I visited the estates and infection-control team of a regional hospital trust. They want a self-driving robot that disinfects empty wards and theatres with UV-C light after the cleaners have left. They buy by open tender, and other trusts will join the contract: plan for 200 a year. It is a middle-priced product. Price counts, but so does upkeep by their own technicians.

What they need:
- At least 140 W of UV-C, all round, with direct light from 0.55 to 1.1 m above the floor.
- 1.8 hours on a charge, lit and driving, drawing no more than 504 W in all.
- A full charge within 4 hours on their present docks. These serve 25.2 V lithium packs at 29.4 V and 11 A. Three contacts stand in a column, 110.5, 135.5 and 160.5 mm above the floor: minus, sense, plus.
- Doorways are 750 mm clear, and it must be able to turn round in one.
- At most 1.55 m tall, so that staff see over it, and 65 kg, for their van's lift.
- At least 0.4 m/s, ramps of 8 degrees and sills of 10 mm. It must find its way among beds and chairs, and stop at stairs.
- The lamps go out when anyone comes within 4 m.
- An emergency stop to ISO 13850 that halts wheels and lamps even if one contact fails.
- With its brakes on, a 100 N shove 0.85 m above the floor, from any side, must neither damage it, lift a wheel nor topple it.
- It takes 200 N on the stop button, and 200 N sideways on its body.
- Staff can wheel it away by hand when it is switched off.
- It is wiped down daily. Drips must not reach live parts.
- Technicians change lamps on site with hand tools.

**Design reasoning**

**A round body that turns in a doorway**

1. *Plan.* The body is round, 548 mm across, with both drive wheels on its middle line. It turns about its own axis and leaves 101 mm a side in a 750 mm door. An axle 100 mm behind the middle with one castor ahead would need no springing, but it sweeps 2 x (274 + 100) = 748 mm and fills the door.

2. *Stacking.* Battery, motors and a 5 mm steel bottom plate lie low. Above the deck nearly all sheet is aluminium. The design mass is 55.7 kg, or 546 N.

3. *Seeing chairs and bed legs.* A scanner on the head would look over them. It stands instead in an open slot between base and drum, 238 to 284 mm above the floor. Three 21 mm posts carry the drum. They, the cable duct and the aerial all stand in the 90 degrees that a 270 degree scanner cannot see.

**Light and the energy for it**

4. *Lamps.* A 41 W lamp gives about 16 W of UV-C by catalogue, so 140 W needs nine. One ballast feeds two, which makes ten. They stand upright on a radius of 87 mm round a 95 mm column, with bare glass from 482 to 1265 mm.

5. *Ballasts.* Five 24 V DC ballasts take 445 W, and everything else 59 W: 504 W. An inverter of 90 % efficiency ahead of mains ballasts would add about 49 W and break the limit.

6. *Battery.* 25.2 V x 38 Ah = 958 Wh. With a twentieth kept for the drive home, 910 / 504 = 1.8 h.

7. *Guard.* Four 8 mm rods of tempered 42CrMo4 take the shove. At mid-span, 100 N bends one by 7 mm with fixed ends and 29 mm with free ends (833 mm span). The lamp behind is 39 mm away.

**Grip over ramps and sills**

8. *Springing.* Three rigid castors keep the scanner level. At the foot of an 8 degree ramp rigid wheels would hang clear: 198 x tan 8° x 211 / 409 = 14.4 mm. So each wheel slides 15 mm up and down on two 12 mm shafts.

9. *Spring force.* Four springs of 51 N, plus about 35 N for each wheel and carrier, put 274 N on the tyres. Against a 10 mm sill the front castor carries about 135 N. Its 25 mm radius needs 1.33 times that, 180 N, to mount it. Tyres with a friction of 0.8 give 219 N.

10. *Motors.* The ramp asks 546 x sin 8° x 0.07 / 2 = 2.7 N m a wheel, and the sill 6.3 N m. Gearless hub motors give 5 N m rated and 12 peak. Standing, the axle sees 137 N at 32 mm from the carrier, about 17 MPa at its flat. The bushes then see under 100 N at each end, against 657 N rated.

11. *Anti-roll bar.* A cranked 12 mm bar makes both wheels rise together, so the robot stands sideways on its whole track. A lifted wheel twists it with 137 N x 86 mm = 12 N m, or 35 MPa. At its bearing it also bends with 137 N x 62 mm, 50 MPa; together that is about 78 MPa, low for S355.

**Standing up to a shove**

12. The shove makes 100 x 0.855 = 86 N m. Toward a front quarter, the line from front castor to wheel lies only 137 mm from the centre of gravity: 75 N m. The robot therefore tilts until the plate's rim lands, at about 14 degrees. The castors cannot stand further out: their holes in the plate already reach a radius of 262 mm, and the skirt's inside is at 263. A base of about 630 mm should just stop that tilt, but leave only 60 mm a side in the door, and a castor would still lift, as the sprung wheels carry half the weight. The base must still grow to about that size, which turns in the door, with wheels and castors both 41 mm further out. The line then lies 166 mm from the centre of gravity: 90 N m, barely above the shove's 86, where castors moved alone would give 82. Its springing must lock while the brakes are on, and the lock may draw no current on the move, as the 504 W are used up. Whether every castor then stays down, and at what mass, has to be worked out.

**Wet cloths above live parts**

13. The drum holds the ballasts. Its lid is two halves, so it lifts out past the tower. Foam under every slit is pressed from 3 to 2 mm by spacers at the screws. A 200 N palm beside the stop button bends the 3 mm lid with 200 x 82 / 4 = 4.1 N m. On an 80 mm strip less the 22.3 mm button hole that is 47 MPa. The head's lid has a button at its middle, between pillars 176 mm apart: 200 x 176 / 4 = 8.8 N m, or 102 MPa on a like strip, where the sheet yields at 160 or more. This lid lies over its shell's edge, on a foam ring that the edge presses from 3 to 2 mm; set inside the shell it would leave a slit of 1.2 mm. Silicone grommets fill the collar's holes round the lamps, and a ring of 3 mm silicone sheet covers its slit round the column. Bare, these would be gaps of 3.25 and 0.5 mm above the lamp holders.

**Stopping wheels and light**

14. A stop button on the drum's rear alone, 475 mm up, would be awkward from the front, so a second stands on top of the head, in reach from all sides. Their contacts lie in series, in two channels. One channel feeds the drive contactor and the ballasts' enable. The other feeds the driver's torque-off input, the brake relay and the lamp contactor. Either alone stops both hazards. Four motion detectors in the head, rated for 5 m, put the lamps out.

15. Two floor sensors slant forward and meet the floor 77 mm ahead of the front castor's contact. Three more look straight down.

16. The key's PUSH position releases the brakes with all else off.

**Cables**

17. Three leads pass from base to drum through a 22 mm bore. The head's lead runs inside the column. Each motor lead leaves through its hollow axle and loops up to a clip, so it rolls with the springing.

**Making 200 a year**

- Steel sheet of the chassis: laser-cut and mostly folded, with slots where folding scatter adds up.
- Shells: 2 mm 5052, cut flat and rolled. Rims and discs welded inside keep base covers, drum and head round.
- Deck, drum floor, tower plate, lids: flat laser-cut 5052.
- Column: one 6063 extrusion with screw ports, in two lengths, 167 m a year.
- Wheel carriers: milled 6061, for the bores in line.
- Posts, pillars, guide shafts, guard rods, rod sockets: turned. Anti-roll bar: bent. Collar: spun.
- Sensor bezels: 1,400 a year in two types, moulded in ASA with draft.
- Contact carrier: printed PA12.
- Bought: hub motors, castors, bushes, battery, computer, driver, contactors, scanner, sensors, lamps, ballasts, switches, fasteners.

**Assembly and service**

1. Rear castors and side frames go on the plate, and the loaded shelf slides in from the rear.
2. Shafts, carriers, anti-roll bar, front castor, floor sensors and springs follow.
3. Driver, fuses and controller go on the frames. Skirt, light strip and deck close the base.
4. The loaded drum is bolted to its posts, the tower set on its pillars and the head on top. Then come the drum's lids.
5. Wheels and battery enter from below, and the covers slide on from front and rear.
6. Lamps drop in through the head. Four screws free its lid for a change. The lead of the lid's stop button then unplugs, which keeps wheels and lamps off.

**Check against the brief**

- UV-C 140 W: not shown. Of 160 W by catalogue an eighth may be lost, but the column alone meets 66 of the 360 degrees round each lamp, 18 %, and throws only part back. What passes column and lamp guard has to be worked out, then tested outside it; a brighter column may be needed.
- Light from 0.55 to 1.1 m: met, 0.48 to 1.27 m.
- 504 W and 1.8 h: not shown. With a new pack the sums just reach both limits, without the losses in the leads. The draw has to be measured and any excess saved, first on the 8 W light strip. Ageing will shorten the run.
- Charge in 4 h: 38 / 11 = 3.5 h, or 3.8 h if computer, scanner and camera stay on with their 23 W, so they must sleep on the dock; the slow end of the charge is to be tested.
- Dock contacts: met in height, with 20 mm high strips. They lie 1 mm behind the shell's face and 10 mm behind the plate's rim, so the reach of the dock's contacts is to be tested.
- Doorway, height, mass: met as drawn, 548 of 750 mm, 1415 of 1550 mm to the top of the upper stop button, 55.7 of 65 kg. The wider base makes it about 630 mm, which still passes the door; the new mass has to be worked out.
- Speed: met, 0.45 m/s against 0.4, with 140 mm wheels at 61 turns a minute.
- Ramp: met by calculation as drawn, on new tyres only and with little to spare: 14.4 of 15 mm travel, where 0.6 mm of tyre wear takes the rest, and at the crest under 3 mm below the battery's screw heads (18 - 2.75 - 12.5). To be tested with worn tyres and castors. On a 630 mm base the castors stand 41 mm further out: the foot then takes 239 x tan 8° x 249 / 488 = 17.1 mm, and the screw heads touch the crest (18 - 2.75 - 15.5). Travel and ground clearance must grow with the base and allow for wear.
- Sill: met by calculation on clean tyres as drawn; to be tested on dusty floors. Half of any added mass bears on the front castor, and about 6 kg would use up the grip (219 / 1.33 - 135 = 30 N). The springs must be matched to the new mass.
- Beds, chairs and stairs: to be tested. A stop should take about 63 of the 77 mm. The floor sensors must move out with the castors of the wider base, or only 36 mm are left. There is no bumper and no rear obstacle sensor, so the robot backs only off its dock. Someone may stand there, so it backs at 0.05 m/s at most, where a stop takes no more than 63 x 0.05 / 0.45 = 7 mm. A rear bumper switch with more give than that must still be added to stop the wheels; its shape has to be worked out with the wider base.
- Lamps out at 4 m: to be tested all round. Motion detectors also trip when they are moved themselves, so how they can guard lit lamps on the move has to be worked out.
- Emergency stop: two independent channels, each through both buttons; conformity to be tested.
- 100 N shove: missed on wheel lift. A castor may lift at little over 60 N from front or rear, and at far less from the side, as the rear castors stand only 166 mm apart. Toppling over the rim should take about 130 N held steadily, less if sudden; to be tested. A rod takes the shove undamaged, with 414 MPa at most where the steel yields at 900, but the gaps between rods are 186 mm wide, so a hand can reach a lamp and break it: the shove is missed there too. A round wire guard must close them to hands and keep a 100 N push off the glass, and the UV-C outside it be measured. The rods already hide 32 of the 864 mm round, 4 %, so within the eighth its wires may hide some 9 %, less what the column swallows; their thickness, spacing and hold have to be worked out.
- 200 N on the button: met by calculation, with 47 MPa in the drum's lid and 102 MPa in the head's. 200 N on the drum: denting to be tested. With the brakes on it makes 200 x 0.36 = 72 N m and can lift a castor too, which the new stance and spring lock must prevent.
- Wheeling by hand: about 10 N expected; to be tested. The brakes need current to release, so a fully flat battery leaves them on. The robot shuts down with 3 % of charge left, 1.1 Ah, which gives over an hour of PUSH at 0.8 A. A pack that has run flat in long standing must first be charged for some minutes at the rear socket. This stays open: the brakes need a hand release, or the buyer must be asked whether charging first will do.
- Drips: to be tested, above all at the seals of the head's lid, of the lamps' holes in the collar and of the collar's slit round the column. All three lie above live parts.
- Lamp change: met, where there is 2.3 m of headroom to draw a lamp up (1375 + 843 mm and its pins). Battery and wheels need the robot on blocks.
- Price: not costed; parts and labour at 200 a year have to be worked out before a tender.

**Next steps**

1. Draw the changed stance, spring lock, lamp guard and bumper, and a way to detect people while the robot drives with its lamps lit. The model below lacks them, and its release waits for them.
2. Ask the buyer whether an aged pack must reach 1.8 h too, and whether a robot with a flat pack may need charging before it can be wheeled away.

design.py (build123d, millimetres) builds the pieces and their assembly, and ends with product, the parts list, where each made piece names the folder of its shop programs. Its other words: bodies: what moves as one, the first standing still; joins: how the copies of a body hold; joints: a tree, each at 0 in the pose drawn; stops: copies that meet at the end of a range; loops: pins that close a linkage; rolls: how it runs on the floor; springs: their two ends; cables: drawn only; order: each copy with the way it comes from, and how far; show: about six seconds of the product at work; along: threaded on before the wire is fixed; yearly: how many are made in a year; spec: the ratings, loads, sizes and flows of such a product; drives: what moves each axis. Part 1 of 4:

FILE: design.py
"""Self-driving UV-C disinfection robot. The front looks toward -y; bearings are degrees from +x."""
import math
from math import asin, cos, degrees, radians, sin, sqrt, tan

from build123d import *


UP = (Align.CENTER, Align.CENTER, Align.MIN)
DOWN = (Align.CENTER, Align.CENTER, Align.MAX)
FRONT, REAR = -90, 90
CLEAR = {3: 3.4, 4: 4.5, 5: 5.5, 6: 6.6, 8: 9}  # ISO 273 medium
PITCH = {3: 0.5, 4: 0.7, 5: 0.8, 6: 1, 8: 1.25}
CLINCH = {4: (5.4, 7.9, 2), 5: (6.4, 8.7, 2), 6: (8.7, 11, 4)}  # self-clinching nuts: shank, body, height
STANDOFF_D, STANDOFF_L = 4.2, 10  # self-clinching standoff M3
SINK = 2.24  # ISO 10642 head, in screw diameters
PILOT, PILOT_DEEP = 2.3, 9  # for ST2.9 tapping screws
EAR = 2.5  # fixing flanges of the bought equipment
LEAD_IN = 0.5
SLOT_L = 7.5  # slots for M5 that take up the scatter of folded pieces


def polar(r, bearing):
    return r * cos(radians(bearing)), r * sin(radians(bearing))


def grid(dx, dy, at=(0, 0)):
    """Corners of a hole pattern; a pitch of 0 gives a pair."""
    return [(at[0] + x, at[1] + y) for x in sorted({-dx / 2, dx / 2}) for y in sorted({-dy / 2, dy / 2})]


def about(middle, *offsets):
    return [middle + s * a for a in offsets for s in (-1, 1)]


def facing(bearing, r, z):
    """A place whose z looks outward and whose y looks up."""
    return Location(Plane((*polar(r, bearing), z), x_dir=(*polar(1, bearing + 90), 0), z_dir=(*polar(1, bearing), 0)))


def turned(points, bearing, r=0):
    """Points of a piece that stands at radius r, with its x outward."""
    return [tuple(Vector(x + r, y).rotate(Axis.Z, bearing))[:2] for x, y in points]


# Skin of the base
BASE_D, BASE_TOP, RIM_D = 530, 238, 444
SKIN = 2  # sheet of all shells
WELD_GAP = 0.2  # a side; a shell is strapped round its disc and tacked, and its own seam is closed last
LID_GAP = 1.2  # a side: room for a rolled shell's girth and roundness
FRONT_ARC, REAR_ARC = 203.8, 155.8  # degrees; the base's two covers meet behind the side sensors
PLATE_D, PLATE_T, PLATE_Z = 548, 5, 33
CHASSIS_Z = PLATE_Z + PLATE_T
GLOW_Z, GLOW_H = 80, 8
SHELL_Z = GLOW_Z + GLOW_H
SHELL_SCREW_Z, SKIRT_SCREW_Z = (120, 209), 56
SHELL_BEARINGS = about(FRONT, 58) + about(REAR, 58)
SKIRT_BEARINGS = about(FRONT, 16, 41) + about(REAR, 7, 48)
SENSOR_BEARINGS, SENSOR_Z, SENSOR_D, SENSOR_RING_D, EYE_D = (FRONT, 0, 180), 202, 50, 56, 12
CONTACT_W, CONTACT_H, CONTACT_PITCH, CONTACT_Z, CONTACT_T = 130, 20, 25, 135.5, 1
CONTACT_GAP = 1  # air between a strip and the shell
CONTACT_TAB_Y, CONTACT_SCREW_Y = -238, -243
SERVICE_D, SERVICE_ARC, SERVICE_Z, SERVICE_H = BASE_D + 2 * SKIN, 52, 98, 102  # the rear cover over fuses and battery plugs
SERVICE_SCREWS = [(a, z) for a in about(REAR, 24) for z in (107, 190)]  # bearing and height
SERVICE_VENT, SERVICE_VENT_Z = (84, 4), 178
WINDOW_ARC, WINDOW_H, WINDOW_Z = 43, 82, SERVICE_Z + SERVICE_H / 2  # the opening behind that cover
SOCKET_BEARING, SOCKET_Z, SOCKET_BODY, SOCKET_PITCH = 105, 134, (16, 22), 32  # hand charger's socket

# Bezels of the round sensors
BEZEL_PROUD, BEZEL_WALL, BEZEL_PLAY = 1, 2, 0.3
BEZEL_FLANGE, BEZEL_PITCH, BEZEL_DEEP, BEZEL_DRAFT = 86, 70, 17, 1
SENSOR_EAR, SENSOR_DEEP = 2, 22

# Chassis
STEEL_T, LIGHT_T = 3, 2  # inside bend radius = thickness
DECK_D, DECK_T, DECK_Z = 460, 5, 227
DECK_TOP = DECK_Z + DECK_T
FRAME_X, FRAME_FOOT, FRAME_LIP, FRAME_L, FRAME_FOOT_L, WING_Z = 100, 27, 32, 356, 200, 80
LEAD_WAY, LEAD_WAY_TOP = 56, 100  # the motor's lead passes frame and tray here
FOOT_HOLES = [(118, y) for y in about(0, 42, 85)]
LIP_HOLES = [(80, y) for y in (-150, 0, 150)]
WING_Y, WING_MID_Z, WING_PITCH = 127, 149, (76, 124)  # driver, fuse block and controller board
GROMMET_Y, GROMMET_Z, GROMMET_HOLE = 35, 200, 25
TIE_Y, TIE_Z = 64, 144  # screws through spring bridge, frame and shelf
BRACKET_W, BRACKET_R = 20, 262.75
SKIRT_FOOT, SKIRT_LEG, SKIRT_FOOT_HOLE = 26, 27, 16
HANGER_FOOT, HANGER_LEG, HANGER_HOLES = 38, 119, (16, 29)
DECK_EAR_R, DECK_EAR_W = 256, 26
TRAY_W, TRAY_Z = 184, 18
TRAY_L, TRAY_Y, TRAY_SPAN = 236, -15, 228
TRAY_HOLES = [(x, y) for x in (-106, 106) for y in about(TRAY_Y, 100) + about(0, 45)]
BATTERY, BATTERY_PITCH = (174, 232, 130), (130, 190)
SHELF_Z, SHELF_LEG, SHELF_PLAY, SHELF_FRONT = 160, 26, 0.5, -166
RAIL_T, RAIL_H, RAIL_L, RAIL_STOP, RAIL_LEAD_IN = 5, 10, 336, 10, 3  # the shelf slides on these
LOOP_Z, P_CLIP_D, P_CLIP_T, P_CLIP_REACH = 126, 6, 1.2, 11  # where a motor's lead is clipped to the frame

# Castors
CASTOR_D, CASTOR_W, CASTOR_WHEEL_W, CASTOR_R = 50, 55, 13, 213  # as far out as they can swivel inside the skirt
CASTOR_BEARINGS = [FRONT, *about(REAR, 23)]
CASTOR_H, CASTOR_TRAIL, CASTOR_PITCH, CASTOR_WELL = 68, 15, (32, 44), 98
ARCH_W, ARCH_T, ARCH_SPAN, ARCH_PITCH = 46, 5, 158, (18, 138)  # castor bridge
ARCH_TRIM, ARCH_KNEE = 13, 11  # its feet are cut back outside, to pass the skirt's brackets
ARCH_FEET = grid(*ARCH_PITCH, (-ARCH_TRIM / 2, 0))

# Floor sensors: three look straight down, two slant forward past the front castor
CLIFF_D, CLIFF_PITCH, CLIFF_L, CLIFF_R = 12, 1, 45, 250
CLIFFS = [polar(CLIFF_R, a) for a in [*about(FRONT, 63), REAR]]  # 113 ahead and 8 outside of the right and the left tyre; rear
SLANT, SLANT_AT, SLANT_REACH = 55, grid(218, 0, (0, -184)), 20  # from the vertical: they meet the floor 77 ahead of the castor, and a stop takes 63
SLANT_W, SLANT_FOOT, SLANT_LEG, SLANT_HOLE = 28, 22, 33, 20  # their bracket
SLANT_NUTS, SLANT_WINDOW, SLANT_WINDOW_AT = grid(0, 14, (-14, 0)), (26, 12), 40
SLANT_SCREWS = [(x + dx, y + dy) for x, y in SLANT_AT for dx, dy in turned(SLANT_NUTS, FRONT)]

# Drive wheels and their springing
TRACK, TYRE_W = 396, 34
WHEEL_D, HUB_D, HUB_W = 140, 116, 46  # 5.5 inch hub motor
AXLE_Z = WHEEL_D / 2
AXLE_D, AXLE_FLAT, AXLE_END_X = 15, 5.5, 129
WHEEL_WELL, AXLE_WELL = (56, 150), (96, 50)  # wheel, axle and the lead's bend drop out through these
GUIDE_X, GUIDE_Y, GUIDE_D, GUIDE_L, GUIDE_TAP = 148, 46, 12, 135, 20
SPIGOT_D, SPIGOT_L, SPIGOT_PLAY, SPIGOT_LEAD_IN = 8, 4.5, 0.02, 0.4  # in reamed holes of the plate
GUIDE_FLATS, GUIDE_FLATS_L = 10, 8  # for a spanner
TRAVEL, BUFFER_T = 15, 3  # each way; the foot of an 8 degree ramp takes 14.4
BUSH_D, BUSH_L, BUSH_SEAT = 21, 57, 21.1  # LM12LUU, bonded while it stands on its shaft
CARRIER_W, CARRIER_L, CARRIER_H, CARRIER_CORNER, CARRIER_PASS = 36, 124, 60, 2, 14
CARRIER_Z = CHASSIS_Z + BUFFER_T + TRAVEL
SADDLE_L, SADDLE_R, CLAMP_GAP = 60, 7.5, 0.3
CAP_L, CAP_T, CAP_PITCH, CAP_TAP = 44, 8, (20, 28), 14
WASHER_T = 2.5  # ISO 7089 M12
SPRING_D, SPRING_WIRE, SPRING_COILS, SPRING_L, SPRING_FREE = 23.2, 2, 6, 50, 68  # 2.85 N/mm, 51 N as fitted: the least that pushes the front castor over a 10 mm step
SPRING_Z = CARRIER_Z + CARRIER_H + WASHER_T
GUIDE_TOP = CHASSIS_Z + GUIDE_L
SEAT_D, SEAT_STEM, SEAT_BORE = 25, 17, 12.2  # spring guide
SEAT_T = GUIDE_TOP - SPRING_Z - SPRING_L
BRIDGE_L, BRIDGE_REACH, BRIDGE_LEG = 148, 62, 44  # spring bridge

# Anti-roll bar: both wheels rise and fall together, so the robot stands sideways on their whole track
ROLL_BAR_D, ROLL_BAR_BEND, ROLL_BAR_Y, ROLL_BAR_Z = 12, 18, -155, 58
CRANK_X, CRANK_L, CRANK_END = 112, 86, 160
CRANK_RISE = degrees(asin((AXLE_Z - ROLL_BAR_Z) / CRANK_L))
CRANK_SWING = [degrees(asin((z - ROLL_BAR_Z) / CRANK_L)) - CRANK_RISE for z in about(AXLE_Z, TRAVEL)]
CRANK_Y = ROLL_BAR_Y + CRANK_L * cos(radians(CRANK_RISE))
NOSE_L, NOSE_H, FORK_W, FORK_Y = 15, 28, 12.1, -68.5  # the carrier's greased fork for the bar's end
BLOCK_X, BLOCK_L, BLOCK_W, BLOCK_PITCH, BLOCK_BORE, BLOCK_COVER_T = 86, 42, 15, 26, 12.2, 5
BLOCK_H = ROLL_BAR_Z - CHASSIS_Z
BLOCKS = grid(2 * BLOCK_X, 0, (0, ROLL_BAR_Y))
BLOCK_SCREWS = [p for at in BLOCKS for p in grid(0, BLOCK_PITCH, at)]
RING_D, RING_W, RING_SLIT, RING_PITCH, RING_SEAT, RING_PLAY = 28, 11, 1, 20, 4, 0.5  # clamp collars keep the bar from wandering
RING_X = BLOCK_X - (BLOCK_W + RING_W) / 2 - RING_PLAY

# Controller board, outside the right frame with its sockets facing the rear cover
BOARD, BOARD_PITCH, BOARD_T = (96, 136), (84, 100), 1.6
BOARD_HOLES = grid(*BOARD_PITCH) + grid(BOARD_PITCH[0], 0)
BOARD_PLUGS = {"drum": (-20, 60), "driver": (7, 61), "left sonar": (29, 61), "right sonar": (42, 39), "right cliff": (42, 28), "left cliff": (42, 18), "dock": (42, 9),
               "right wheel cliff": (33, 28), "left wheel cliff": (33, 18), "computer": (38, -16), "light": (0, -61), "rear cliff": (-24, -61), "supply": (-41, -32),
               "battery": (-42, -13), "drive coil": (-42, 12), "main coil": (-42, 25), "key feed": (-41, 37)}

# Equipment on the shelf
COMPUTER_AT, COMPUTER, COMPUTER_PITCH = (0, -97), (130, 104, 38), (144, 80)
CONVERTER_AT, CONVERTER, CONVERTER_PITCH = (0, 82), (64, 36, 20), 76
KEY_FUSE_AT, FUSE_AT, MAIN_AT, DRIVE_AT, RELAY_PITCH = (-82, 140), (-55, 140), (0, 140), (55, 140), 50
RELAY, STUD_PITCH, STUD_H = (36, 36, 34), 20, 8
DRIVE_PRECHARGE_AT, PRECHARGE, PRECHARGE_PITCH = (82, 140), (16, 28, 14), 40
SHELF_NUTS = (grid(*COMPUTER_PITCH, COMPUTER_AT) + grid(CONVERTER_PITCH, 0, CONVERTER_AT) + grid(0, PRECHARGE_PITCH, DRIVE_PRECHARGE_AT)
              + [p for at in (KEY_FUSE_AT, FUSE_AT, MAIN_AT, DRIVE_AT) for p in grid(0, RELAY_PITCH, at)])

# The scanner's slot
POST_D, POST_FLANGE_D, POST_FLANGE_T, POST_TAP = 21, 44, 4, 14
POSTS = [(-118, 140), (118, 140), (0, -100)]  # the front one, in the scanner's blind sector
DUCT_AT, DUCT_D = (140, 102), 30
DUCT_SPIGOT, DUCT_BORE, DUCT_REACH = 26, 22, 7
AERIAL_AT, AERIAL_D, AERIAL_FOOT, AERIAL_H = (-141, 115), 8, 22, 51
LIDAR_AT, LIDAR_FLANGE, LIDAR_CONE, LIDAR_H, LIDAR_PITCH = (0, -165), 66, (54, 47), 48, 54
LIDAR_PASS = 20  # for its plug
SEAL_W, SEAL_T = 6, 5.5

# Drum
DRUM_D, DRUM_Z, DRUM_TOP, LID_TOP = 524, 284, 437, 436  # the shell's edge stands round the lid as a rim
FLOOR_T, FLOOR_Z, LID_T = 5, 286, 3
FLOOR_TOP = FLOOR_Z + FLOOR_T
LID_Z = LID_TOP - LID_T
LID_SPACER_D, LID_SPACER_T = 10, 2  # each screw clamps lid, spacer and rim or ledge against a clinch nut below
LEDGE_T, LEDGE_TOP = 5, LID_Z - LID_SPACER_T
DRUM_RIM_BORE, LEDGE_D, LEDGE_BORE, SPOKE_W, LUG_W, ROD_LUG_W = 494, 330, 292, 48, 18, 30
RIM_SCREW_R, RIM_BEARINGS = 240, about(REAR, 53) + [REAR]
RIM_SCREWS = [polar(RIM_SCREW_R, a) for a in RIM_BEARINGS]
LEDGE_SCREWS = [polar(168, a) for a in about(REAR, 30)] + grid(414, 0, (0, 14))
LID_SCREWS = RIM_SCREWS + LEDGE_SCREWS  # of the rear half
RIM_NUTS, LEDGE_NUTS = (half + turned(half, 180) for half in (RIM_SCREWS, LEDGE_SCREWS))
GASKET_T, GASKET_RIM_W, GASKET_SEAM_W = 3, 8, 13  # closed-cell EPDM, pressed to 2
PILLAR_D, PILLAR_TAP = 10, 9
TOWER_PILLARS, TOWER_PILLAR_D, TOWER_PILLAR_TAP = grid(190, 190), 16, 14
STOP_AT, KEY_AT, SWITCH_HOLE, SWITCH_NOTCH = (32, 190), (-32, 190), 22.3, (3.2, 12.95)  # IEC 60947-5-1 cut-out
GROUND_D, GROUND_T = 60, 0.5  # the stop button's yellow disc
BALLAST, BALLAST_PITCH = (166, 42, 30), 178
BALLASTS = [((150, -15), 90), ((200, -15), 90), ((-200, -15), 90), ((-150, -15), 90), ((0, -205), 0)]  # place and turn
LAMP_RELAY_AT, LAMP_PRECHARGE_AT, SIGNAL_STRIP_AT, STRIP, STRIP_PITCH = (95, 20), (95, -45), (95, 185), (70, 24, 24), 82
FEED_AT, FEED, FEED_PITCH = (0, -152), (90, 48, STRIP[2]), 102  # the ballasts' fuse block
FAN_AT, FAN_W, FAN_T, FAN_FLANGE, FAN_PITCH, FAN_BORE = (0, 185), 80, 25, 4, 71.5, 76.4
SPEAKER_AT, SPEAKER_D, SPEAKER_H, SPEAKER_PITCH = (-100, 190), 52, 22, 66
EARTH_AT, HATCH_EARTH_AT, LID_EARTH_AT, EARTH_L, TAG_T, TAG_L = (-45, -115), (-45, -185), (-130, 165), 10, 0.8, 11.8
VENT_W, VENT_PITCH = 6, 12
VENTS = [(s * (66 + VENT_PITCH * k), -147, 44) for s in (-1, 1) for k in range(7)]  # x, y, length
VENTS += [(FAN_AT[0] + x, FAN_AT[1], n) for k, n in enumerate((72, 64, 44)) for x in about(0, VENT_PITCH * (k + 0.5))]
VENTS += [(SPEAKER_AT[0] + VENT_PITCH * k, SPEAKER_AT[1], 34) for k in (-1, 0, 1)]
FLOOR_TAPS = (grid(0, RELAY_PITCH, LAMP_RELAY_AT) + grid(FEED_PITCH, 0, FEED_AT) + grid(STRIP_PITCH, 0, SIGNAL_STRIP_AT)
              + grid(0, PRECHARGE_PITCH, LAMP_PRECHARGE_AT) + grid(SPEAKER_PITCH, 0, SPEAKER_AT)
              + [p for at, turn in BALLASTS for p in (grid(0, BALLAST_PITCH, at) if turn else grid(BALLAST_PITCH, 0, at))])
FAN_HOLES = grid(FAN_PITCH, FAN_PITCH, FAN_AT)

# Stop button and key switch, as sold
EMERGENCY_STOP_D = 22  # threaded body in the hole
EMERGENCY_STOP_COLLAR = 29.5  # collar diameter
EMERGENCY_STOP_COLLAR_H = 11  # collar height
EMERGENCY_STOP_HEAD = 30  # mushroom head diameter
EMERGENCY_STOP_HEAD_H = 19  # head height
EMERGENCY_STOP_RISE = 39  # head's top above the panel, without a key
EMERGENCY_STOP_TRAVEL = 5  # travel to the latch
EMERGENCY_STOP_KEY_D = 0  # lock barrel in the head, 0 for twist release
EMERGENCY_STOP_PANEL = 2
EMERGENCY_STOP_MAX_PANEL = 5  # thickest panel
EMERGENCY_STOP_NUT = 29  # fixing ring diameter
EMERGENCY_STOP_NUT_H = 6  # fixing ring height
EMERGENCY_STOP_DEEP = 47  # depth behind the panel's front, without solder tabs
EMERGENCY_STOP_BLOCK_W = 10  # width of one contact block
EMERGENCY_STOP_BLOCK_L = 38  # length of the contact blocks
EMERGENCY_STOP_BLOCKS = 2  # contact blocks side by side
EMERGENCY_STOP_SCREW = 5.5  # head of a terminal screw, turned from behind (0: solder tabs)
EMERGENCY_STOP_TERM_W = 0  # solder tab's width (0: screw terminals)
EMERGENCY_STOP_TERM_T = 0  # solder tab's thickness
EMERGENCY_STOP_TERM_L = 0  # solder tab's length
KEY_SELECTOR_SWITCH_BEZEL = 30  # bezel diameter
KEY_SELECTOR_SWITCH_RIM = 9  # bezel height above the panel
KEY_SELECTOR_SWITCH_FACE = 19  # diameter of the turning part in the bezel
KEY_SELECTOR_SWITCH_TALL = 42  # highest point above the panel
KEY_SELECTOR_SWITCH_TURN = 45  # from OFF, right to RUN and left to PUSH
KEY_SELECTOR_SWITCH_PANEL = 2
KEY_SELECTOR_SWITCH_BLOCKS = 2  # contact blocks, side by side
KEY_SELECTOR_SWITCH_DEPTH = 45  # depth behind the panel's front, without wires

# Tower
TOWER_D, TOWER_Z, TOWER_TOP = 310, LID_Z, 439
TOWER_T = TOWER_TOP - TOWER_Z
GLAND_D, GLAND_PITCH = 12, 1.5  # grips the head's cable at both ends of the column
COLLAR_D, COLLAR_T, COLLAR_BEND, COLLAR_STANDOFF = 218, 1.5, 3, 25
COLLAR_TOP = TOWER_TOP + COLLAR_STANDOFF + COLLAR_T
COLLAR_SCREW_R, COLLAR_GAP = 66, 0.5
LAMPS, LAMP_R, LAMP_D, LAMP_L, LAMP_CAP_D, LAMP_CAP_L = 10, 87, 15, 843, 18.5, 30  # GPH843T5L with G10q base
LAMP_BEARINGS = [360 / LAMPS * k for k in range(LAMPS)]
LAMP_AT = [polar(LAMP_R, a) for a in LAMP_BEARINGS]
PIN_D, PIN_L, PIN_PITCH, LAMP_SEAT = 2.35, 7.5, (6.35, 7.9), 15  # G10q
HOLDER_D, HOLDER_H, HOLDER_THREAD, HOLDER_STEM, PIN_FUNNEL = 24, 13, 16, 13, 6
LAMP_Z = TOWER_TOP + HOLDER_H
COLUMN_D, COLUMN_SPLIT = 95, 872
COLUMN_WALL, COLUMN_FLAT, PORT_R, PORT_BOSS, PORT_D, PORT_TAP = 3, 43, 41, 10, 4.2, 16
PORT_BEARINGS = about(0, 54) + about(180, 54)  # between the lamps
PORTS = [polar(PORT_R, a) for a in PORT_BEARINGS]
COLLAR_SCREWS = [polar(COLLAR_SCREW_R, a) for a in PORT_BEARINGS]
SPLICE_PITCH, SPLICE_W, SPLICE_L = 32, 12, 48
CLIP_Z, CLIP_H, CLIP_T, CLIP_BEND, CLIP_W, CLIP_VEE, CLIP_FLARE, CLIP_GRIP = 950, 16, 0.5, 2, 10.5, 30, 4, 0.2
CLIP_SET = 2.5  # degrees that each leg is bent further than it sits: 3 N on the tube
CLIP_TAB_W, CLIP_TAB_ROOT, CLIP_TAB_AT = 3.5, 1.2, 3.6  # a tab above and below each jaw
CLIP_TAB_L, CLIP_TAB_FLARE = 7, 35  # their tips stand outside a lamp's base even when the clip is empty, so the base opens it
QUARTERS = (0, 90, 180, 270)
ROD_D, ROD_R = 8, 137.5
ROD_TAP, ROD_SEAT, ROD_SEAT_DEEP = 12, 8.1, 17  # the rod's full section stands in a socket at each end
ROD_SOCKET_D, ROD_SOCKET_PITCH, ROD_SOCKET_L, ROD_SOCKET_HEAD, ROD_SOCKET_LAND = 12, 1, 20, 15, 0.3  # countersunk flush
ROD_HOLE, ROD_SINK = ROD_SOCKET_D + 0.2, ROD_SOCKET_HEAD + 2 * ROD_SOCKET_LAND
ROD_WASHER_D, ROD_WASHER_T = 22, TOWER_Z - LEDGE_TOP
RODS = [polar(ROD_R, a) for a in QUARTERS]

# Head
HEAD_D, HEAD_Z, HEIGHT = 314, 1272, 1375  # to the lid's top; a stop button stands on it
HEAD_EDGE = HEIGHT - LID_T - LID_SPACER_T  # the shell's edge presses the lid's gasket from 3 to 2
HEAD_T = 3
HEAD_FLOOR = HEAD_Z + HEAD_T
DOME_D, DOME_RING_D, DOME_RISE, DOME_Z = 52, 62, 5, 1324
HEAD_PILLARS = grid(176, 176)
HEAD_BOARD_AT, HEAD_BOARD, HEAD_BOARD_PITCH = (0, -40), (76, 40), (68, 32)
HEAD_BOARD_Z = HEAD_Z + STANDOFF_L
HEAD_PLUGS = {"base": (0, 0), "stop": (0, -13), 0: (22, 13), 90: (-22, 13), 180: (-22, -13), 270: (22, -13)}

# Hole patterns of the bottom plate and the deck
FRAME_FEET = FOOT_HOLES + turned(FOOT_HOLES, 180)
PLATE_M5 = ([p for a in CASTOR_BEARINGS for p in turned(ARCH_FEET, a, CASTOR_R)] + FRAME_FEET
            + [polar(BRACKET_R - SKIRT_FOOT_HOLE, a) for a in SKIRT_BEARINGS])
GUIDES = [p for a in (0, 180) for p in turned(grid(0, 2 * GUIDE_Y), a, GUIDE_X)]
DECK_SINKS = LIP_HOLES + turned(LIP_HOLES, 180)
DECK_EAR_HOLES = [polar(BRACKET_R - d, a) for a in SHELL_BEARINGS for d in HANGER_HOLES]
LIDAR_HOLES = grid(LIDAR_PITCH, LIDAR_PITCH, LIDAR_AT)

# Middle lines of the folded sections
HALF, LIGHT_HALF = STEEL_T / 2, LIGHT_T / 2
FRAME_H = DECK_Z - CHASSIS_Z
ARCH_H = CASTOR_H - CHASSIS_Z


def mirrored(half):
    return [(-x, z) for x, z in reversed(half)] + half


FRAME_LINE = [(FRAME_FOOT, HALF), (-HALF, HALF), (-HALF, FRAME_H - HALF), (-FRAME_LIP, FRAME_H - HALF)]
ARCH_LINE = mirrored([((CASTOR_WELL + ARCH_T) / 2, ARCH_H + ARCH_T / 2), ((CASTOR_WELL + ARCH_T) / 2, ARCH_T / 2), (ARCH_SPAN / 2, ARCH_T / 2)])
SLANT_LINE = [(-SLANT_FOOT, LIGHT_HALF), (0, LIGHT_HALF), (SLANT_LEG * cos(radians(SLANT)), LIGHT_HALF + SLANT_LEG * sin(radians(SLANT)))]
SLANT_SEAT = Pos(0, 0, LIGHT_HALF) * Rot(0, -SLANT, 0) * Pos(SLANT_HOLE, 0)  # in the leg's middle, z toward the sensor's lead
BRIDGE_LINE = [(HALF, STEEL_T - BRIDGE_LEG), (HALF, HALF), (BRIDGE_REACH, HALF)]
SKIRT_LINE = [(-SKIRT_FOOT, HALF), (-HALF, HALF), (-HALF, SKIRT_LEG)]
HANGER_LINE = [(-HANGER_FOOT, -HALF), (-HALF, -HALF), (-HALF, -HANGER_LEG)]
TRAY_LINE = mirrored([(TRAY_W / 2 - LIGHT_HALF, LIGHT_HALF), (TRAY_W / 2 - LIGHT_HALF, PLATE_Z - TRAY_Z - LIGHT_HALF), (TRAY_SPAN / 2, PLATE_Z - TRAY_Z - LIGHT_HALF)])
SHELF_X = FRAME_X - STEEL_T - SHELF_PLAY
SHELF_LINE = mirrored([(SHELF_X - LIGHT_HALF, -LIGHT_HALF), (SHELF_X - LIGHT_HALF, -SHELF_LEG)])
CLIP_REACH = LAMP_R - COLUMN_D / 2
CLIP_APEX = ((LAMP_D + CLIP_T) / 2 - CLIP_GRIP) / cos(radians(CLIP_VEE))
CLIP_JAW = (CLIP_APEX - CLIP_W / 2) / tan(radians(CLIP_VEE))
CLIP_LINE = mirrored([(CLIP_W / 2, CLIP_T / 2), (CLIP_W / 2, CLIP_REACH - CLIP_JAW), (CLIP_APEX, CLIP_REACH), (CLIP_W / 2, CLIP_REACH + CLIP_JAW),
                      (CLIP_W / 2 + CLIP_FLARE * tan(radians(CLIP_VEE)), CLIP_REACH + CLIP_JAW + CLIP_FLARE)])
CLIP_TAB_LINE = mirrored([(CLIP_H / 2 + CLIP_TAB_ROOT, 0), (CLIP_H / 2 + CLIP_TAB_ROOT + CLIP_TAB_L * cos(radians(CLIP_TAB_FLARE)), CLIP_TAB_L * sin(radians(CLIP_TAB_FLARE)))])
CLIP_TABS = [(side * (CLIP_APEX - CLIP_TAB_AT * sin(radians(CLIP_VEE))), CLIP_REACH + jaw * CLIP_TAB_AT * cos(radians(CLIP_VEE)), 90 - side * (90 - jaw * CLIP_VEE))
             for side in (-1, 1) for jaw in (-1, 1)]  # middle of each jaw's flat, and the way that it faces outward


# ---------------------------------------------------------------- shared features

def folded(line, t, radius=None):
    """The section of a strip of thickness t that is folded along a middle line."""
    with BuildSketch() as section:
        with BuildLine():
            FilletPolyline(*line, radius=(radius or t) + t / 2)
        trace(line_width=t)
    return section.sketch


def holes(points, d):
    """Round holes in the sketch that is being drawn."""
    with Locations(*points):
        Circle(d / 2, mode=Mode.SUBTRACT)


def bore(plane, points, d, depth):
    """Holes that go from a plane into the piece that is being built."""
    with Locations(plane), Locations(*points):
        Cylinder(d / 2, depth, align=DOWN, mode=Mode.SUBTRACT)


def countersink(plane, points, m):
    with Locations(plane), Locations(*points):
        CounterSinkHole(CLEAR[m] / 2, SINK * m / 2, depth=2 * m, counter_sink_angle=90)


def rod_seats(plane):
    """Countersinks for the guard rods' sockets."""
    with Locations(plane), Locations(*RODS):
        CounterSinkHole(ROD_HOLE / 2, ROD_SINK / 2, depth=ROD_SOCKET_L, counter_sink_angle=90)


def ring(outer, inner, height):
    with BuildPart() as part:
        with BuildSketch():
            Circle(outer / 2)
            Circle(inner / 2, mode=Mode.SUBTRACT)
        extrude(amount=height)
    return part.part


def tapped_bar(d, length, m, depth):
    """A round bar with a blind thread in each end."""
    with BuildPart() as bar:
        Cylinder(d / 2, length, align=UP)
        chamfer(bar.edges().filter_by(GeomType.CIRCLE), LEAD_IN)
        tapped_ends(length, m, depth)
    return bar.part


def nut_bar(width, length, t, pitch, m):
    """A strip with two tapped holes along y."""
    with BuildPart() as bar:
        with BuildSketch():
            RectangleRounded(width, length, 3)
            holes(grid(0, pitch), m)
        extrude(amount=t)
    return bar.part


def tapped_ends(length, m, depth):
    for end in (Plane.XY.offset(length), Plane.XY.reverse()):
        bore(end, [(0, 0)], m, depth)
        bore(end, [(0, 0)], m - PITCH[m], depth + 4 * PITCH[m])


# ---------------------------------------------------------------- chassis

def make_bottom_plate():
    with BuildPart() as plate:
        with BuildSketch():
            Circle(PLATE_D / 2)
            with Locations((0, TRAY_Y)):  # the battery passes here
                RectangleRounded(BATTERY[0] + 4, TRAY_L, 3, mode=Mode.SUBTRACT)
            with Locations(*grid(TRACK, 0)):
                RectangleRounded(*WHEEL_WELL, 8, mode=Mode.SUBTRACT)
            with Locations(*grid(TRACK - AXLE_WELL[0], 0)):
                RectangleRounded(*AXLE_WELL, 3, mode=Mode.SUBTRACT)
            holes([polar(CASTOR_R, a) for a in CASTOR_BEARINGS], CASTOR_WELL)
            holes(BLOCK_SCREWS, CLEAR[5])
            holes(CLIFFS, CLIFF_D)
            holes(SLANT_SCREWS, CLEAR[4])
            with Locations(*[(x, y - SLANT_WINDOW_AT) for x, y in SLANT_AT]):
                SlotOverall(*SLANT_WINDOW, rotation=90, mode=Mode.SUBTRACT)
            holes(PLATE_M5, 5)
            holes(TRAY_HOLES, 4)
        extrude(amount=PLATE_T)
        with Locations(*[(x, y, PLATE_T) for x, y in GUIDES]):  # H7, reamed in one jig
            CounterSinkHole(SPIGOT_D / 2, SPIGOT_D / 2 + SPIGOT_LEAD_IN, depth=PLATE_T, counter_sink_angle=90)
    return plate.part


FRAME_WING_HOLES = [p for y in (-WING_Y, WING_Y) for p in grid(*WING_PITCH, (y, WING_MID_Z - CHASSIS_Z))]
BOARD_POSTS = [(x - WING_Y, y + WING_MID_Z - CHASSIS_Z) for x, y in BOARD_HOLES]
P_CLIP_HOLE = (0, LOOP_Z - P_CLIP_REACH - CHASSIS_Z)


def make_side_frame():
    with BuildPart() as frame:
        with BuildSketch(Plane.XZ):
            add(folded(FRAME_LINE, STEEL_T))
        extrude(amount=FRAME_L / 2, both=True)
        with BuildSketch(Plane.YZ):  # room for the castor bridges and the motor's lead
            with Locations(*grid(FRAME_L, 0)):
                RectangleRounded(FRAME_L - FRAME_FOOT_L, 2 * (WING_Z - CHASSIS_Z), 8)
            RectangleRounded(LEAD_WAY, 2 * (LEAD_WAY_TOP - CHASSIS_Z), 8)
        extrude(amount=FRAME_LIP, both=True, mode=Mode.SUBTRACT)
        with BuildSketch(), Locations(*[(x - FRAME_X, y) for x, y in FOOT_HOLES]):  # the frames are set to the shelf
            SlotOverall(SLOT_L, CLEAR[5])
        extrude(amount=STEEL_T, mode=Mode.SUBTRACT)
        bore(Plane.YZ, grid(2 * GROMMET_Y, 0, (0, GROMMET_Z - CHASSIS_Z)), GROMMET_HOLE, STEEL_T)
        bore(Plane.YZ, grid(2 * TIE_Y, 0, (0, TIE_Z - CHASSIS_Z)), CLEAR[6], STEEL_T)
        bore(Plane.YZ, FRAME_WING_HOLES + [P_CLIP_HOLE], CLINCH[4][0], STEEL_T)
        bore(Plane.YZ, BOARD_POSTS, STANDOFF_D, STEEL_T)
        bore(Plane.XY.offset(FRAME_H), [(x - FRAME_X, y) for x, y in LIP_HOLES], CLINCH[5][0], STEEL_T)
    return frame.part


def make_shelf_rail():  # origin under the shelf's front edge; the lug stops the shelf at its screw holes
    with BuildPart() as rail:
        with BuildSketch() as outline:
            Rectangle(RAIL_L, RAIL_H, align=(Align.MIN, Align.MAX))
            chamfer(outline.vertices().group_by(Axis.X)[-1].sort_by(Axis.Y)[-1], RAIL_LEAD_IN)
            Rectangle(RAIL_STOP, 2 * RAIL_H, align=(Align.MAX, Align.CENTER))
        extrude(amount=RAIL_T)
    return rail.part


def make_castor_bridge():
    with BuildPart() as bridge:
        with BuildSketch(Plane.YZ):
            add(folded(ARCH_LINE, ARCH_T))
        extrude(amount=ARCH_W / 2, both=True)
        with BuildSketch(Plane.XZ), Locations((ARCH_W / 2, 0)):
            Polygon((0, 0), (0, ARCH_KNEE + ARCH_TRIM), (-ARCH_TRIM, ARCH_KNEE), (-ARCH_TRIM, 0), align=None)
        extrude(amount=ARCH_SPAN / 2, both=True, mode=Mode.SUBTRACT)
        bore(Plane.XY.offset(ARCH_H + ARCH_T), grid(*CASTOR_PITCH), CLEAR[5], ARCH_T)
        bore(Plane.XY.offset(ARCH_T), ARCH_FEET, CLEAR[5], ARCH_T)
    return bridge.part


def make_cliff_bracket():  # x forward
    with BuildPart() as bracket:
        with BuildSketch(Plane.XZ):
            add(folded(SLANT_LINE, LIGHT_T))
        extrude(amount=SLANT_W / 2, both=True)
        bore(Plane(SLANT_SEAT).offset(LIGHT_HALF), [(0, 0)], CLIFF_D + 0.4, LIGHT_T)
        bore(Plane.XY.offset(LIGHT_T), SLANT_NUTS, CLINCH[4][0], LIGHT_T)
    return bracket.part


def make_skirt_bracket():
    with BuildPart() as bracket:
        with BuildSketch(Plane.XZ):
            add(folded(SKIRT_LINE, STEEL_T))
        extrude(amount=BRACKET_W / 2, both=True)
        with BuildSketch(), Locations((-SKIRT_FOOT_HOLE, 0)):
            SlotOverall(SLOT_L, CLEAR[5])
        extrude(amount=STEEL_T, mode=Mode.SUBTRACT)
        bore(Plane.YZ, [(0, SKIRT_SCREW_Z - CHASSIS_Z)], CLINCH[5][0], STEEL_T)
    return bracket.part


def make_shell_bracket():  # hangs under the deck
    with BuildPart() as bracket:
        with BuildSketch(Plane.XZ):
            add(folded(HANGER_LINE, STEEL_T))
        extrude(amount=BRACKET_W / 2, both=True)
        bore(Plane.XY, [(-d, 0) for d in HANGER_HOLES], CLINCH[4][0], STEEL_T)
        bore(Plane.YZ, [(0, z - DECK_Z) for z in SHELL_SCREW_Z], CLINCH[5][0], STEEL_T)
    return bracket.part


def make_battery_tray():
    with BuildPart() as tray:
        with BuildSketch(Plane.XZ):
            add(folded(TRAY_LINE, LIGHT_T))
        extrude(amount=TRAY_L / 2, both=True)
        with BuildSketch(), Locations(*grid(TRAY_SPAN, 0, (0, -TRAY_Y))):
            RectangleRounded(TRAY_SPAN - 2 * FRAME_X, LEAD_WAY, 3)
        extrude(amount=PLATE_Z - TRAY_Z, mode=Mode.SUBTRACT)
        bore(Plane.XY.offset(LIGHT_T), grid(*BATTERY_PITCH), CLEAR[5], LIGHT_T)
        bore(Plane.XY.offset(PLATE_Z - TRAY_Z), [(x, y - TRAY_Y) for x, y in TRAY_HOLES], CLEAR[4], LIGHT_T)
    return tray.part


SHELF_L = FRAME_L / 2 - SHELF_FRONT


def make_shelf():  # ties the two frames, and slides out at the rear on their rails
    with BuildPart() as shelf:
        with BuildSketch(Plane.XZ.offset(-FRAME_L / 2)):
            add(folded(SHELF_LINE, LIGHT_T))
        extrude(amount=SHELF_L)
        bore(Plane.XY, SHELF_NUTS, CLINCH[4][0], LIGHT_T)
        bore(Plane.YZ.offset(FRAME_X), grid(2 * TIE_Y, 0, (0, TIE_Z - SHELF_Z)), CLINCH[6][0], 2 * FRAME_X)
    return shelf.part


def make_deck():
    with BuildPart() as deck:
        with BuildSketch():
            Circle(DECK_D / 2)
            with Locations(*[Rot(0, 0, a) * Pos(DECK_EAR_R - DECK_EAR_W, 0) for a in SHELL_BEARINGS]):
                RectangleRounded(2 * DECK_EAR_W, DECK_EAR_W, 4)
            holes(POSTS, CLEAR[8])
            holes(DECK_EAR_HOLES, CLEAR[4])
            holes([DUCT_AT], DUCT_SPIGOT + 0.4)
            holes([AERIAL_AT], CLEAR[6])
            holes([LIDAR_AT], LIDAR_PASS)
            holes(LIDAR_HOLES, 3)
        extrude(amount=DECK_T)
        countersink(Plane.XY.offset(DECK_T), DECK_SINKS, 5)
    return deck.part


def make_post():
    with BuildPart() as post:
        Cylinder(POST_FLANGE_D / 2, POST_FLANGE_T, align=UP)
        Cylinder(POST_D / 2, FLOOR_Z - DECK_TOP, align=UP)
        rims = post.edges().filter_by(GeomType.CIRCLE)
        chamfer(rims.group_by(SortBy.RADIUS)[-1] + rims.group_by(Axis.Z)[-1], LEAD_IN)
        tapped_ends(FLOOR_Z - DECK_TOP, 8, POST_TAP)
    return post.part


def make_cable_duct():
    with BuildPart() as duct:
        with Locations((0, 0, -DUCT_REACH)):
            Cylinder(DUCT_SPIGOT / 2, FLOOR_Z - DECK_TOP + 2 * DUCT_REACH, align=UP)
        chamfer(duct.edges().filter_by(GeomType.CIRCLE), LEAD_IN)
        Cylinder(DUCT_D / 2, FLOOR_Z - DECK_TOP, align=UP)
        Hole(DUCT_BORE / 2)
    return duct.part


# ---------------------------------------------------------------- springing

def make_wheel_carrier():  # origin on the motor's axis; the axle's seat is open below
    low, top, saddle = CARRIER_Z - AXLE_Z, CARRIER_Z + CARRIER_H - AXLE_Z, CLAMP_GAP - AXLE_FLAT
    with BuildPart() as carrier:
        with BuildSketch(Plane.YZ) as profile:
            with Locations((0, low + CARRIER_H / 2)):
                RectangleRounded(CARRIER_L, CARRIER_H, CARRIER_CORNER)
            with Locations((0, saddle - CARRIER_H / 2)):
                RectangleRounded(SADDLE_L, CARRIER_H, SADDLE_R, mode=Mode.SUBTRACT)
            with Locations((0, -AXLE_D / 2)):
                SlotCenterToCenter(AXLE_D, AXLE_D, rotation=90, mode=Mode.SUBTRACT)
            chamfer(profile.vertices().filter_by(lambda v: abs(v.X) < AXLE_D).group_by(Axis.Y)[0], LEAD_IN)
            with Locations((-CARRIER_L / 2, 0)):
                RectangleRounded(2 * NOSE_L, NOSE_H, CARRIER_CORNER)
            fillet(profile.vertices().sort_by_distance((-CARRIER_L / 2, NOSE_H / 2))[0], SADDLE_R)
            with Locations((FORK_Y - NOSE_L / 2, 0)):
                SlotCenterToCenter(NOSE_L, FORK_W, mode=Mode.SUBTRACT)
            chamfer(profile.vertices().group_by(Axis.X)[0].filter_by(lambda v: abs(v.Y) < FORK_W / 2 + LEAD_IN), LEAD_IN)
        extrude(amount=CARRIER_W / 2, both=True)
        bore(Plane.XY.offset(top), grid(0, 2 * GUIDE_Y), BUSH_SEAT, BUSH_L)
        chamfer(carrier.edges().filter_by(GeomType.CIRCLE).group_by(Axis.Z)[-1], LEAD_IN)
        bore(Plane.XY.offset(top), grid(0, 2 * GUIDE_Y), CARRIER_PASS, CARRIER_H)
        bore(Plane.XY.offset(saddle).reverse(), grid(*CAP_PITCH), 5, CAP_TAP)
        bore(Plane.XY.offset(saddle).reverse(), grid(*CAP_PITCH), 5 - PITCH[5], CAP_TAP + 4 * PITCH[5])
    return carrier.part


def make_axle_cap():  # bears on the axle's flat and stays clear of the carrier
    with BuildPart() as cap:
        with BuildSketch():
            RectangleRounded(CARRIER_W, CAP_L, 3)
            holes(grid(*CAP_PITCH), CLEAR[5])
        extrude(amount=CAP_T)
    return cap.part


def make_guide_shaft():  # h6; origin on the spigot's end
    length = SPIGOT_L + GUIDE_L
    with BuildPart() as shaft:
        Cylinder((SPIGOT_D - SPIGOT_PLAY) / 2, SPIGOT_L, align=UP)
        with Locations((0, 0, SPIGOT_L)):
            Cylinder(GUIDE_D / 2, GUIDE_L, align=UP)
        rims = shaft.edges().filter_by(GeomType.CIRCLE).sort_by(Axis.Z)
        chamfer([rims[0], rims[-1]], LEAD_IN)
        tapped_ends(length, 5, GUIDE_TAP)
        with Locations(*[(0, y, length) for y in about(0, (GUIDE_FLATS + GUIDE_D) / 2)]):
            Box(GUIDE_D, GUIDE_D, GUIDE_FLATS_L, align=DOWN, mode=Mode.SUBTRACT)
    return shaft.part


def make_anti_roll_bar():  # x along its axis, the cranks toward +y
    with BuildPart() as bar:
        with BuildLine() as path:
            FilletPolyline(*mirrored([(CRANK_X, 0), (CRANK_X, CRANK_L), (CRANK_END, CRANK_L)]), radius=ROLL_BAR_BEND)
        with BuildSketch(Plane(path.line @ 0, z_dir=path.line % 0)):
            Circle(ROLL_BAR_D / 2)
        sweep()
        chamfer(bar.faces().filter_by(GeomType.PLANE).edges(), LEAD_IN)
    return bar.part


def make_bar_bearing():  # one of two like halves; z along the bar
    with BuildPart() as block:
        with BuildSketch():
            Rectangle(BLOCK_L, BLOCK_H, align=(Align.CENTER, Align.MAX))
            Circle(BLOCK_BORE / 2, mode=Mode.SUBTRACT)
        extrude(amount=BLOCK_W)
        bore(Plane.ZX, grid(0, BLOCK_PITCH, (BLOCK_W / 2, 0)), CLEAR[5], BLOCK_H)
    return block.part


def make_bearing_cover():
    return nut_bar(BLOCK_W, BLOCK_L, BLOCK_COVER_T, BLOCK_PITCH, 5)


def make_spring():
    return ring(SPRING_D, SPRING_D - 2 * SPRING_WIRE, SPRING_L)


def make_spring_guide():  # seats the spring; its stem is the upper stop
    with BuildPart() as guide:
        Cylinder(SEAT_STEM / 2, SPRING_L - TRAVEL, align=DOWN)
        chamfer(guide.edges().sort_by(Axis.Z)[0], LEAD_IN)
        Cylinder(SEAT_D / 2, SEAT_T, align=UP)
        Hole(SEAT_BORE / 2)
    return guide.part


def make_buffer():  # the lower stop
    return ring(SEAT_D, SEAT_BORE, BUFFER_T)


def make_spring_bridge():
    with BuildPart() as bridge:
        with BuildSketch(Plane.XZ):
            add(folded(BRIDGE_LINE, STEEL_T))
        extrude(amount=BRIDGE_L / 2, both=True)
        with BuildSketch(), Locations(*grid(0, 2 * GUIDE_Y, (GUIDE_X - FRAME_X, 0))):  # the shafts stay as the carrier sets them
            SlotOverall(SLOT_L, CLEAR[5])
        extrude(amount=STEEL_T, mode=Mode.SUBTRACT)
        bore(Plane.YZ.offset(STEEL_T), grid(2 * TIE_Y, 0, (0, TIE_Z - GUIDE_TOP)), CLEAR[6], STEEL_T)
    return bridge.part


# ---------------------------------------------------------------- shells: rolled; the closed ones have a ground butt weld at the rear

# Openings: bearing, height, and a diameter or (width, height)
SKIRT_OPENINGS = [(a, SKIRT_SCREW_Z - CHASSIS_Z, CLEAR[5]) for a in SKIRT_BEARINGS]
FRONT_SCREWS, REAR_SCREWS = ([(a, z - SHELL_Z, CLEAR[5]) for a in pair for z in SHELL_SCREW_Z] for pair in (SHELL_BEARINGS[:2], SHELL_BEARINGS[2:]))
FRONT_OPENINGS = (FRONT_SCREWS + [(a, SENSOR_Z - SHELL_Z, SENSOR_RING_D + 2 * BEZEL_PLAY) for a in SENSOR_BEARINGS]
                  + [(FRONT, CONTACT_Z + k * CONTACT_PITCH - SHELL_Z, (CONTACT_W + 3 * CONTACT_GAP, CONTACT_H + 2 * CONTACT_GAP)) for k in (-1, 0, 1)])

REAR_OPENINGS = REAR_SCREWS + [(a, z - SHELL_Z, CLINCH[4][0]) for a, z in SERVICE_SCREWS]
SERVICE_OPENINGS = ([(a, z - SERVICE_Z, CLEAR[4]) for a, z in SERVICE_SCREWS] + [(REAR, SERVICE_VENT_Z - SERVICE_Z, SERVICE_VENT)]
                    + [(SOCKET_BEARING, SOCKET_Z - SERVICE_Z, (SOCKET_BODY[0] + 1, SOCKET_BODY[1] + 1))]
                    + [(SOCKET_BEARING, z - SERVICE_Z, CLEAR[3]) for z in about(SOCKET_Z, SOCKET_PITCH / 2)])
HEAD_OPENINGS = [(a, DOME_Z - HEAD_Z, DOME_RING_D + 2 * BEZEL_PLAY) for a in QUARTERS]


def sector(outer, inner, height, middle, arc):
    with BuildPart() as part:
        with BuildSketch(Plane.XZ.rotated((0, 0, middle - arc / 2))), Locations((inner / 2, 0)):
            Rectangle((outer - inner) / 2, height, align=Align.MIN)
        revolve(axis=Axis.Z, revolution_arc=arc)
    return part.part


def shell(d, height, openings=(), middle=FRONT, arc=360):
    with BuildPart() as part:
        add(sector(d, d - 2 * SKIN, height, middle, arc))
        for bearing, z, size in openings:
            with BuildSketch(Plane(facing(bearing, d / 2, z))):
                if isinstance(size, tuple):
                    Rectangle(*size)
                else:
                    Circle(size / 2)
            extrude(amount=-d / 10, mode=Mode.SUBTRACT)
    return part.part


def make_skirt():
    return shell(BASE_D, GLOW_Z - CHASSIS_Z, SKIRT_OPENINGS)


def make_front_shell():
    return shell(BASE_D, BASE_TOP - SHELL_Z, FRONT_OPENINGS, FRONT, FRONT_ARC)


def make_rear_shell():
    with BuildPart() as rear:
        add(shell(BASE_D, BASE_TOP - SHELL_Z, REAR_OPENINGS, REAR, REAR_ARC))
        with Locations((0, 0, WINDOW_Z - WINDOW_H / 2 - SHELL_Z)):
            add(sector(SERVICE_D, RIM_D, WINDOW_H, REAR, WINDOW_ARC), mode=Mode.SUBTRACT)
    return rear.part


def make_service_cover():
    return shell(SERVICE_D, SERVICE_H, SERVICE_OPENINGS, REAR, SERVICE_ARC)


def make_front_rim():
    return sector(BASE_D - 2 * (SKIN + WELD_GAP), RIM_D, SKIN, FRONT, FRONT_ARC)


def make_rear_rim():
    return sector(BASE_D - 2 * (SKIN + WELD_GAP), RIM_D, SKIN, REAR, REAR_ARC)


def make_drum_shell():
    return shell(DRUM_D, DRUM_TOP - DRUM_Z)


def make_head_shell():
    return shell(HEAD_D, HEAD_EDGE - HEAD_Z, HEAD_OPENINGS)


def bezel(skin_d, ring_d, sensor_d):
    """A ring that shows through a shell, on a curved flange that is bonded inside it. Origin on the shell's outside."""
    axis = Location((0, 0, -skin_d / 2), (90, 0, 0))
    with BuildPart() as part:
        with BuildSketch():
            SlotOverall(BEZEL_FLANGE, ring_d + 2)
        extrude(amount=-BEZEL_DEEP)
        with Locations(axis):
            Cylinder(skin_d / 2 - SKIN, 2 * ring_d, mode=Mode.INTERSECT)
        with BuildSketch(Plane.XY.offset(BEZEL_PROUD)):
            Circle(ring_d / 2 - BEZEL_PLAY / 2)
        extrude(amount=-BEZEL_DEEP, taper=-BEZEL_DRAFT)
        with Locations(axis):
            Cylinder(skin_d / 2 - SKIN - BEZEL_WALL, 2 * ring_d, mode=Mode.SUBTRACT)
        with BuildSketch(Plane.XY.offset(-BEZEL_DEEP)):  # screw bosses
            with Locations(*grid(BEZEL_PITCH, 0)):
                Circle(3)
        flange = skin_d / 2 - sqrt((skin_d / 2 - SKIN - BEZEL_WALL / 2) ** 2 - (BEZEL_PITCH / 2) ** 2)
        extrude(amount=BEZEL_DEEP - flange, taper=-BEZEL_DRAFT)
        with BuildSketch(Plane.XY.offset(BEZEL_PROUD - BEZEL_WALL)):
            Circle(ring_d / 2 - BEZEL_WALL - BEZEL_PLAY / 2)
        extrude(amount=-BEZEL_DEEP, taper=-BEZEL_DRAFT, mode=Mode.SUBTRACT)
        boss_roots = part.edges().filter_by(lambda e: e.is_closed and e.length < BEZEL_PITCH / 2).sort_by(Axis.Z)[-2:]
        lip_root = part.edges().filter_by(GeomType.CIRCLE).filter_by_position(Axis.Z, BEZEL_PROUD - BEZEL_WALL, 0)
        fillet(boss_roots + lip_root, BEZEL_WALL / 4)
        with BuildSketch(Plane.XY.offset(BEZEL_PROUD)):
            Circle(sensor_d / 2 + BEZEL_PLAY / 2)
        extrude(amount=-BEZEL_WALL, taper=-2 * BEZEL_DRAFT, mode=Mode.SUBTRACT)
        with BuildSketch(Plane.XY.offset(PILOT_DEEP - BEZEL_DEEP)):
            with Locations(*grid(BEZEL_PITCH, 0)):
                Circle(PILOT / 2 - 0.05)
        extrude(amount=-PILOT_DEEP, taper=-BEZEL_DRAFT, mode=Mode.SUBTRACT)
    return part.part


def make_sensor_bezel():
    return bezel(BASE_D, SENSOR_RING_D, SENSOR_D)


def make_detector_bezel():
    return bezel(HEAD_D, DOME_RING_D, DOME_D)


CONTACT_R = BASE_D / 2 - SKIN  # the strips lie on this radius


def make_contact_strip():  # origin on the robot's axis
    with BuildPart() as strip:
        with BuildSketch() as section:
            for grow, mode in ((0, Mode.ADD), (-CONTACT_T, Mode.SUBTRACT)):
                with BuildSketch(mode=Mode.PRIVATE) as cap:
                    Circle(CONTACT_R + CONTACT_T + grow)
                    with Locations((0, CONTACT_TAB_Y)):
                        Rectangle(CONTACT_W + 2 * grow, BASE_D, align=(Align.CENTER, Align.MAX), mode=Mode.INTERSECT)
                    fillet(cap.vertices().filter_by(lambda v: v.Y < CONTACT_TAB_Y - 1), 2 * CONTACT_T + grow)
                add(cap.sketch, mode=mode)
        extrude(section.sketch, amount=CONTACT_H / 2, both=True)
        bore(Plane.YZ.offset(CONTACT_W), [(CONTACT_SCREW_Y, 0)], CLEAR[3], 2 * CONTACT_W)
    return strip.part


def make_contact_carrier():  # insulates the strips from the shell
    height, tab_x = 3 * CONTACT_PITCH - 1, CONTACT_W / 2 - CONTACT_T
    rows = [k * CONTACT_PITCH for k in (-1, 0, 1)]
    with BuildPart() as carrier:
        with BuildSketch():
            Circle(CONTACT_R)
            Circle(CONTACT_R - 3, mode=Mode.SUBTRACT)
            Rectangle(CONTACT_W + 36, BASE_D, align=(Align.CENTER, Align.MAX), mode=Mode.INTERSECT)
            with Locations(*grid(2 * tab_x - 12, 0, (0, CONTACT_TAB_Y))):  # ribs for the screws
                Rectangle(12, 17, align=(Align.CENTER, Align.MAX))
        extrude(amount=height / 2, both=True)
        with BuildSketch(Plane.XZ.offset(CONTACT_R - 12)):  # slots for the tabs
            with Locations(*[p for z in rows for p in grid(2 * tab_x + 1, 0, (0, z))]):
                Rectangle(4, CONTACT_H + 0.6)
        extrude(amount=12, mode=Mode.SUBTRACT)
        bore(Plane.YZ.offset(tab_x), [(CONTACT_SCREW_Y, z) for z in rows], PILOT, 2 * tab_x)
    return carrier.part


# ---------------------------------------------------------------- drum

def make_drum_floor():
    with BuildPart() as floor:
        with BuildSketch():
            Circle(DRUM_D / 2 - SKIN - WELD_GAP)
            holes(POSTS, CLEAR[8])
            holes([DUCT_AT], DUCT_SPIGOT + 0.4)
            holes(TOWER_PILLARS, CLEAR[5])
            holes(FLOOR_TAPS + FAN_HOLES, 4)
            for x, y, length in VENTS:
                with Locations((x, y)):
                    SlotOverall(length, VENT_W, rotation=90, mode=Mode.SUBTRACT)
        extrude(amount=FLOOR_T)
    return floor.part


def make_drum_rim():  # rounds the shell's top edge and carries the lids
    with BuildPart() as rim:
        with BuildSketch():
            Circle(DRUM_D / 2 - SKIN - WELD_GAP)
            Circle(DRUM_RIM_BORE / 2, mode=Mode.SUBTRACT)
            with Locations(*[Rot(0, 0, a + half) * Pos(RIM_SCREW_R + LUG_W / 4, 0) for a in RIM_BEARINGS for half in (0, 180)]):
                SlotCenterToCenter(LUG_W / 2, LUG_W)
            holes(RIM_NUTS, CLINCH[4][0])
        extrude(amount=LEDGE_T)
    return rim.part


def make_lid_ledge():  # hangs under the tower plate, and carries the lids' inner edges and seams
    with BuildPart() as ledge:
        with BuildSketch():
            Rectangle(DRUM_D, SPOKE_W)
            Circle(DRUM_RIM_BORE / 2 - LID_GAP, mode=Mode.INTERSECT)
            Circle(LEDGE_D / 2)
            Circle(LEDGE_BORE / 2, mode=Mode.SUBTRACT)
            with Locations(*LEDGE_NUTS):
                Circle(LUG_W / 2)
            with PolarLocations(ROD_R + ROD_LUG_W / 6, len(RODS)):
                SlotCenterToCenter(ROD_LUG_W / 3, ROD_LUG_W)
            holes(RODS, ROD_SOCKET_D + 0.4)
            holes(LEDGE_NUTS, CLINCH[4][0])
        extrude(amount=LEDGE_T)
    return ledge.part


def make_lid_spacer():  # sets the gasket's squeeze
    return ring(LID_SPACER_D, CLEAR[4], LID_SPACER_T)


def make_lid_gasket():  # one piece under every slit of the drum's top; it has its free thickness here
    outer, slit = DRUM_D / 2 - SKIN - WELD_GAP, (TOWER_D + LID_GAP) / 2
    with BuildPart() as gasket:
        with BuildSketch():
            Circle(outer)
            Circle(outer - GASKET_RIM_W, mode=Mode.SUBTRACT)
            Rectangle(2 * outer - GASKET_RIM_W, GASKET_SEAM_W)
            Circle(slit + GASKET_SEAM_W / 2)
            Circle(slit - GASKET_SEAM_W / 2, mode=Mode.SUBTRACT)
        extrude(amount=GASKET_T)
    return gasket.part


def make_drum_hatch():  # half of the lid, toward +y; it lifts out past the tower
    with BuildPart() as hatch:
        with BuildSketch():
            Circle(DRUM_D / 2 - SKIN - LID_GAP)
            Circle(TOWER_D / 2 + LID_GAP, mode=Mode.SUBTRACT)
            with Locations((0, LID_GAP / 2)):
                Rectangle(DRUM_D, DRUM_D, align=(Align.CENTER, Align.MIN), mode=Mode.INTERSECT)
        extrude(amount=LID_T)
        countersink(Plane.XY.offset(LID_T), LID_SCREWS, 4)
    return hatch.part


def make_drum_lid():  # the rear half, with stop button and key
    with BuildPart() as lid:
        add(make_drum_hatch())
        with BuildSketch():
            with Locations(STOP_AT, KEY_AT):
                Circle(SWITCH_HOLE / 2)
            with Locations(KEY_AT):  # keeps the key switch from turning
                Rectangle(*SWITCH_NOTCH, align=(Align.CENTER, Align.MIN))
        extrude(amount=LID_T, mode=Mode.SUBTRACT)
    return lid.part


TOWER_PILLAR_L, HEAD_PILLAR_L = TOWER_Z - FLOOR_TOP, HEIGHT - LID_T - HEAD_FLOOR


def make_tower_pillar():
    return tapped_bar(TOWER_PILLAR_D, TOWER_PILLAR_L, 5, TOWER_PILLAR_TAP)


# ---------------------------------------------------------------- tower

def make_tower_plate():
    with BuildPart() as plate:
        with BuildSketch():
            Circle(TOWER_D / 2)
            Circle(GLAND_D / 2, mode=Mode.SUBTRACT)
            holes(LAMP_AT, HOLDER_THREAD + 0.4)
            holes(PORTS, CLEAR[5])
            holes(COLLAR_SCREWS, 3)
        extrude(amount=TOWER_T)
        countersink(Plane.XY.offset(TOWER_T), TOWER_PILLARS, 5)
        rod_seats(Plane.XY.offset(TOWER_T))
    return plate.part


COLLAR_H = COLLAR_TOP - TOWER_TOP - COLLAR_GAP
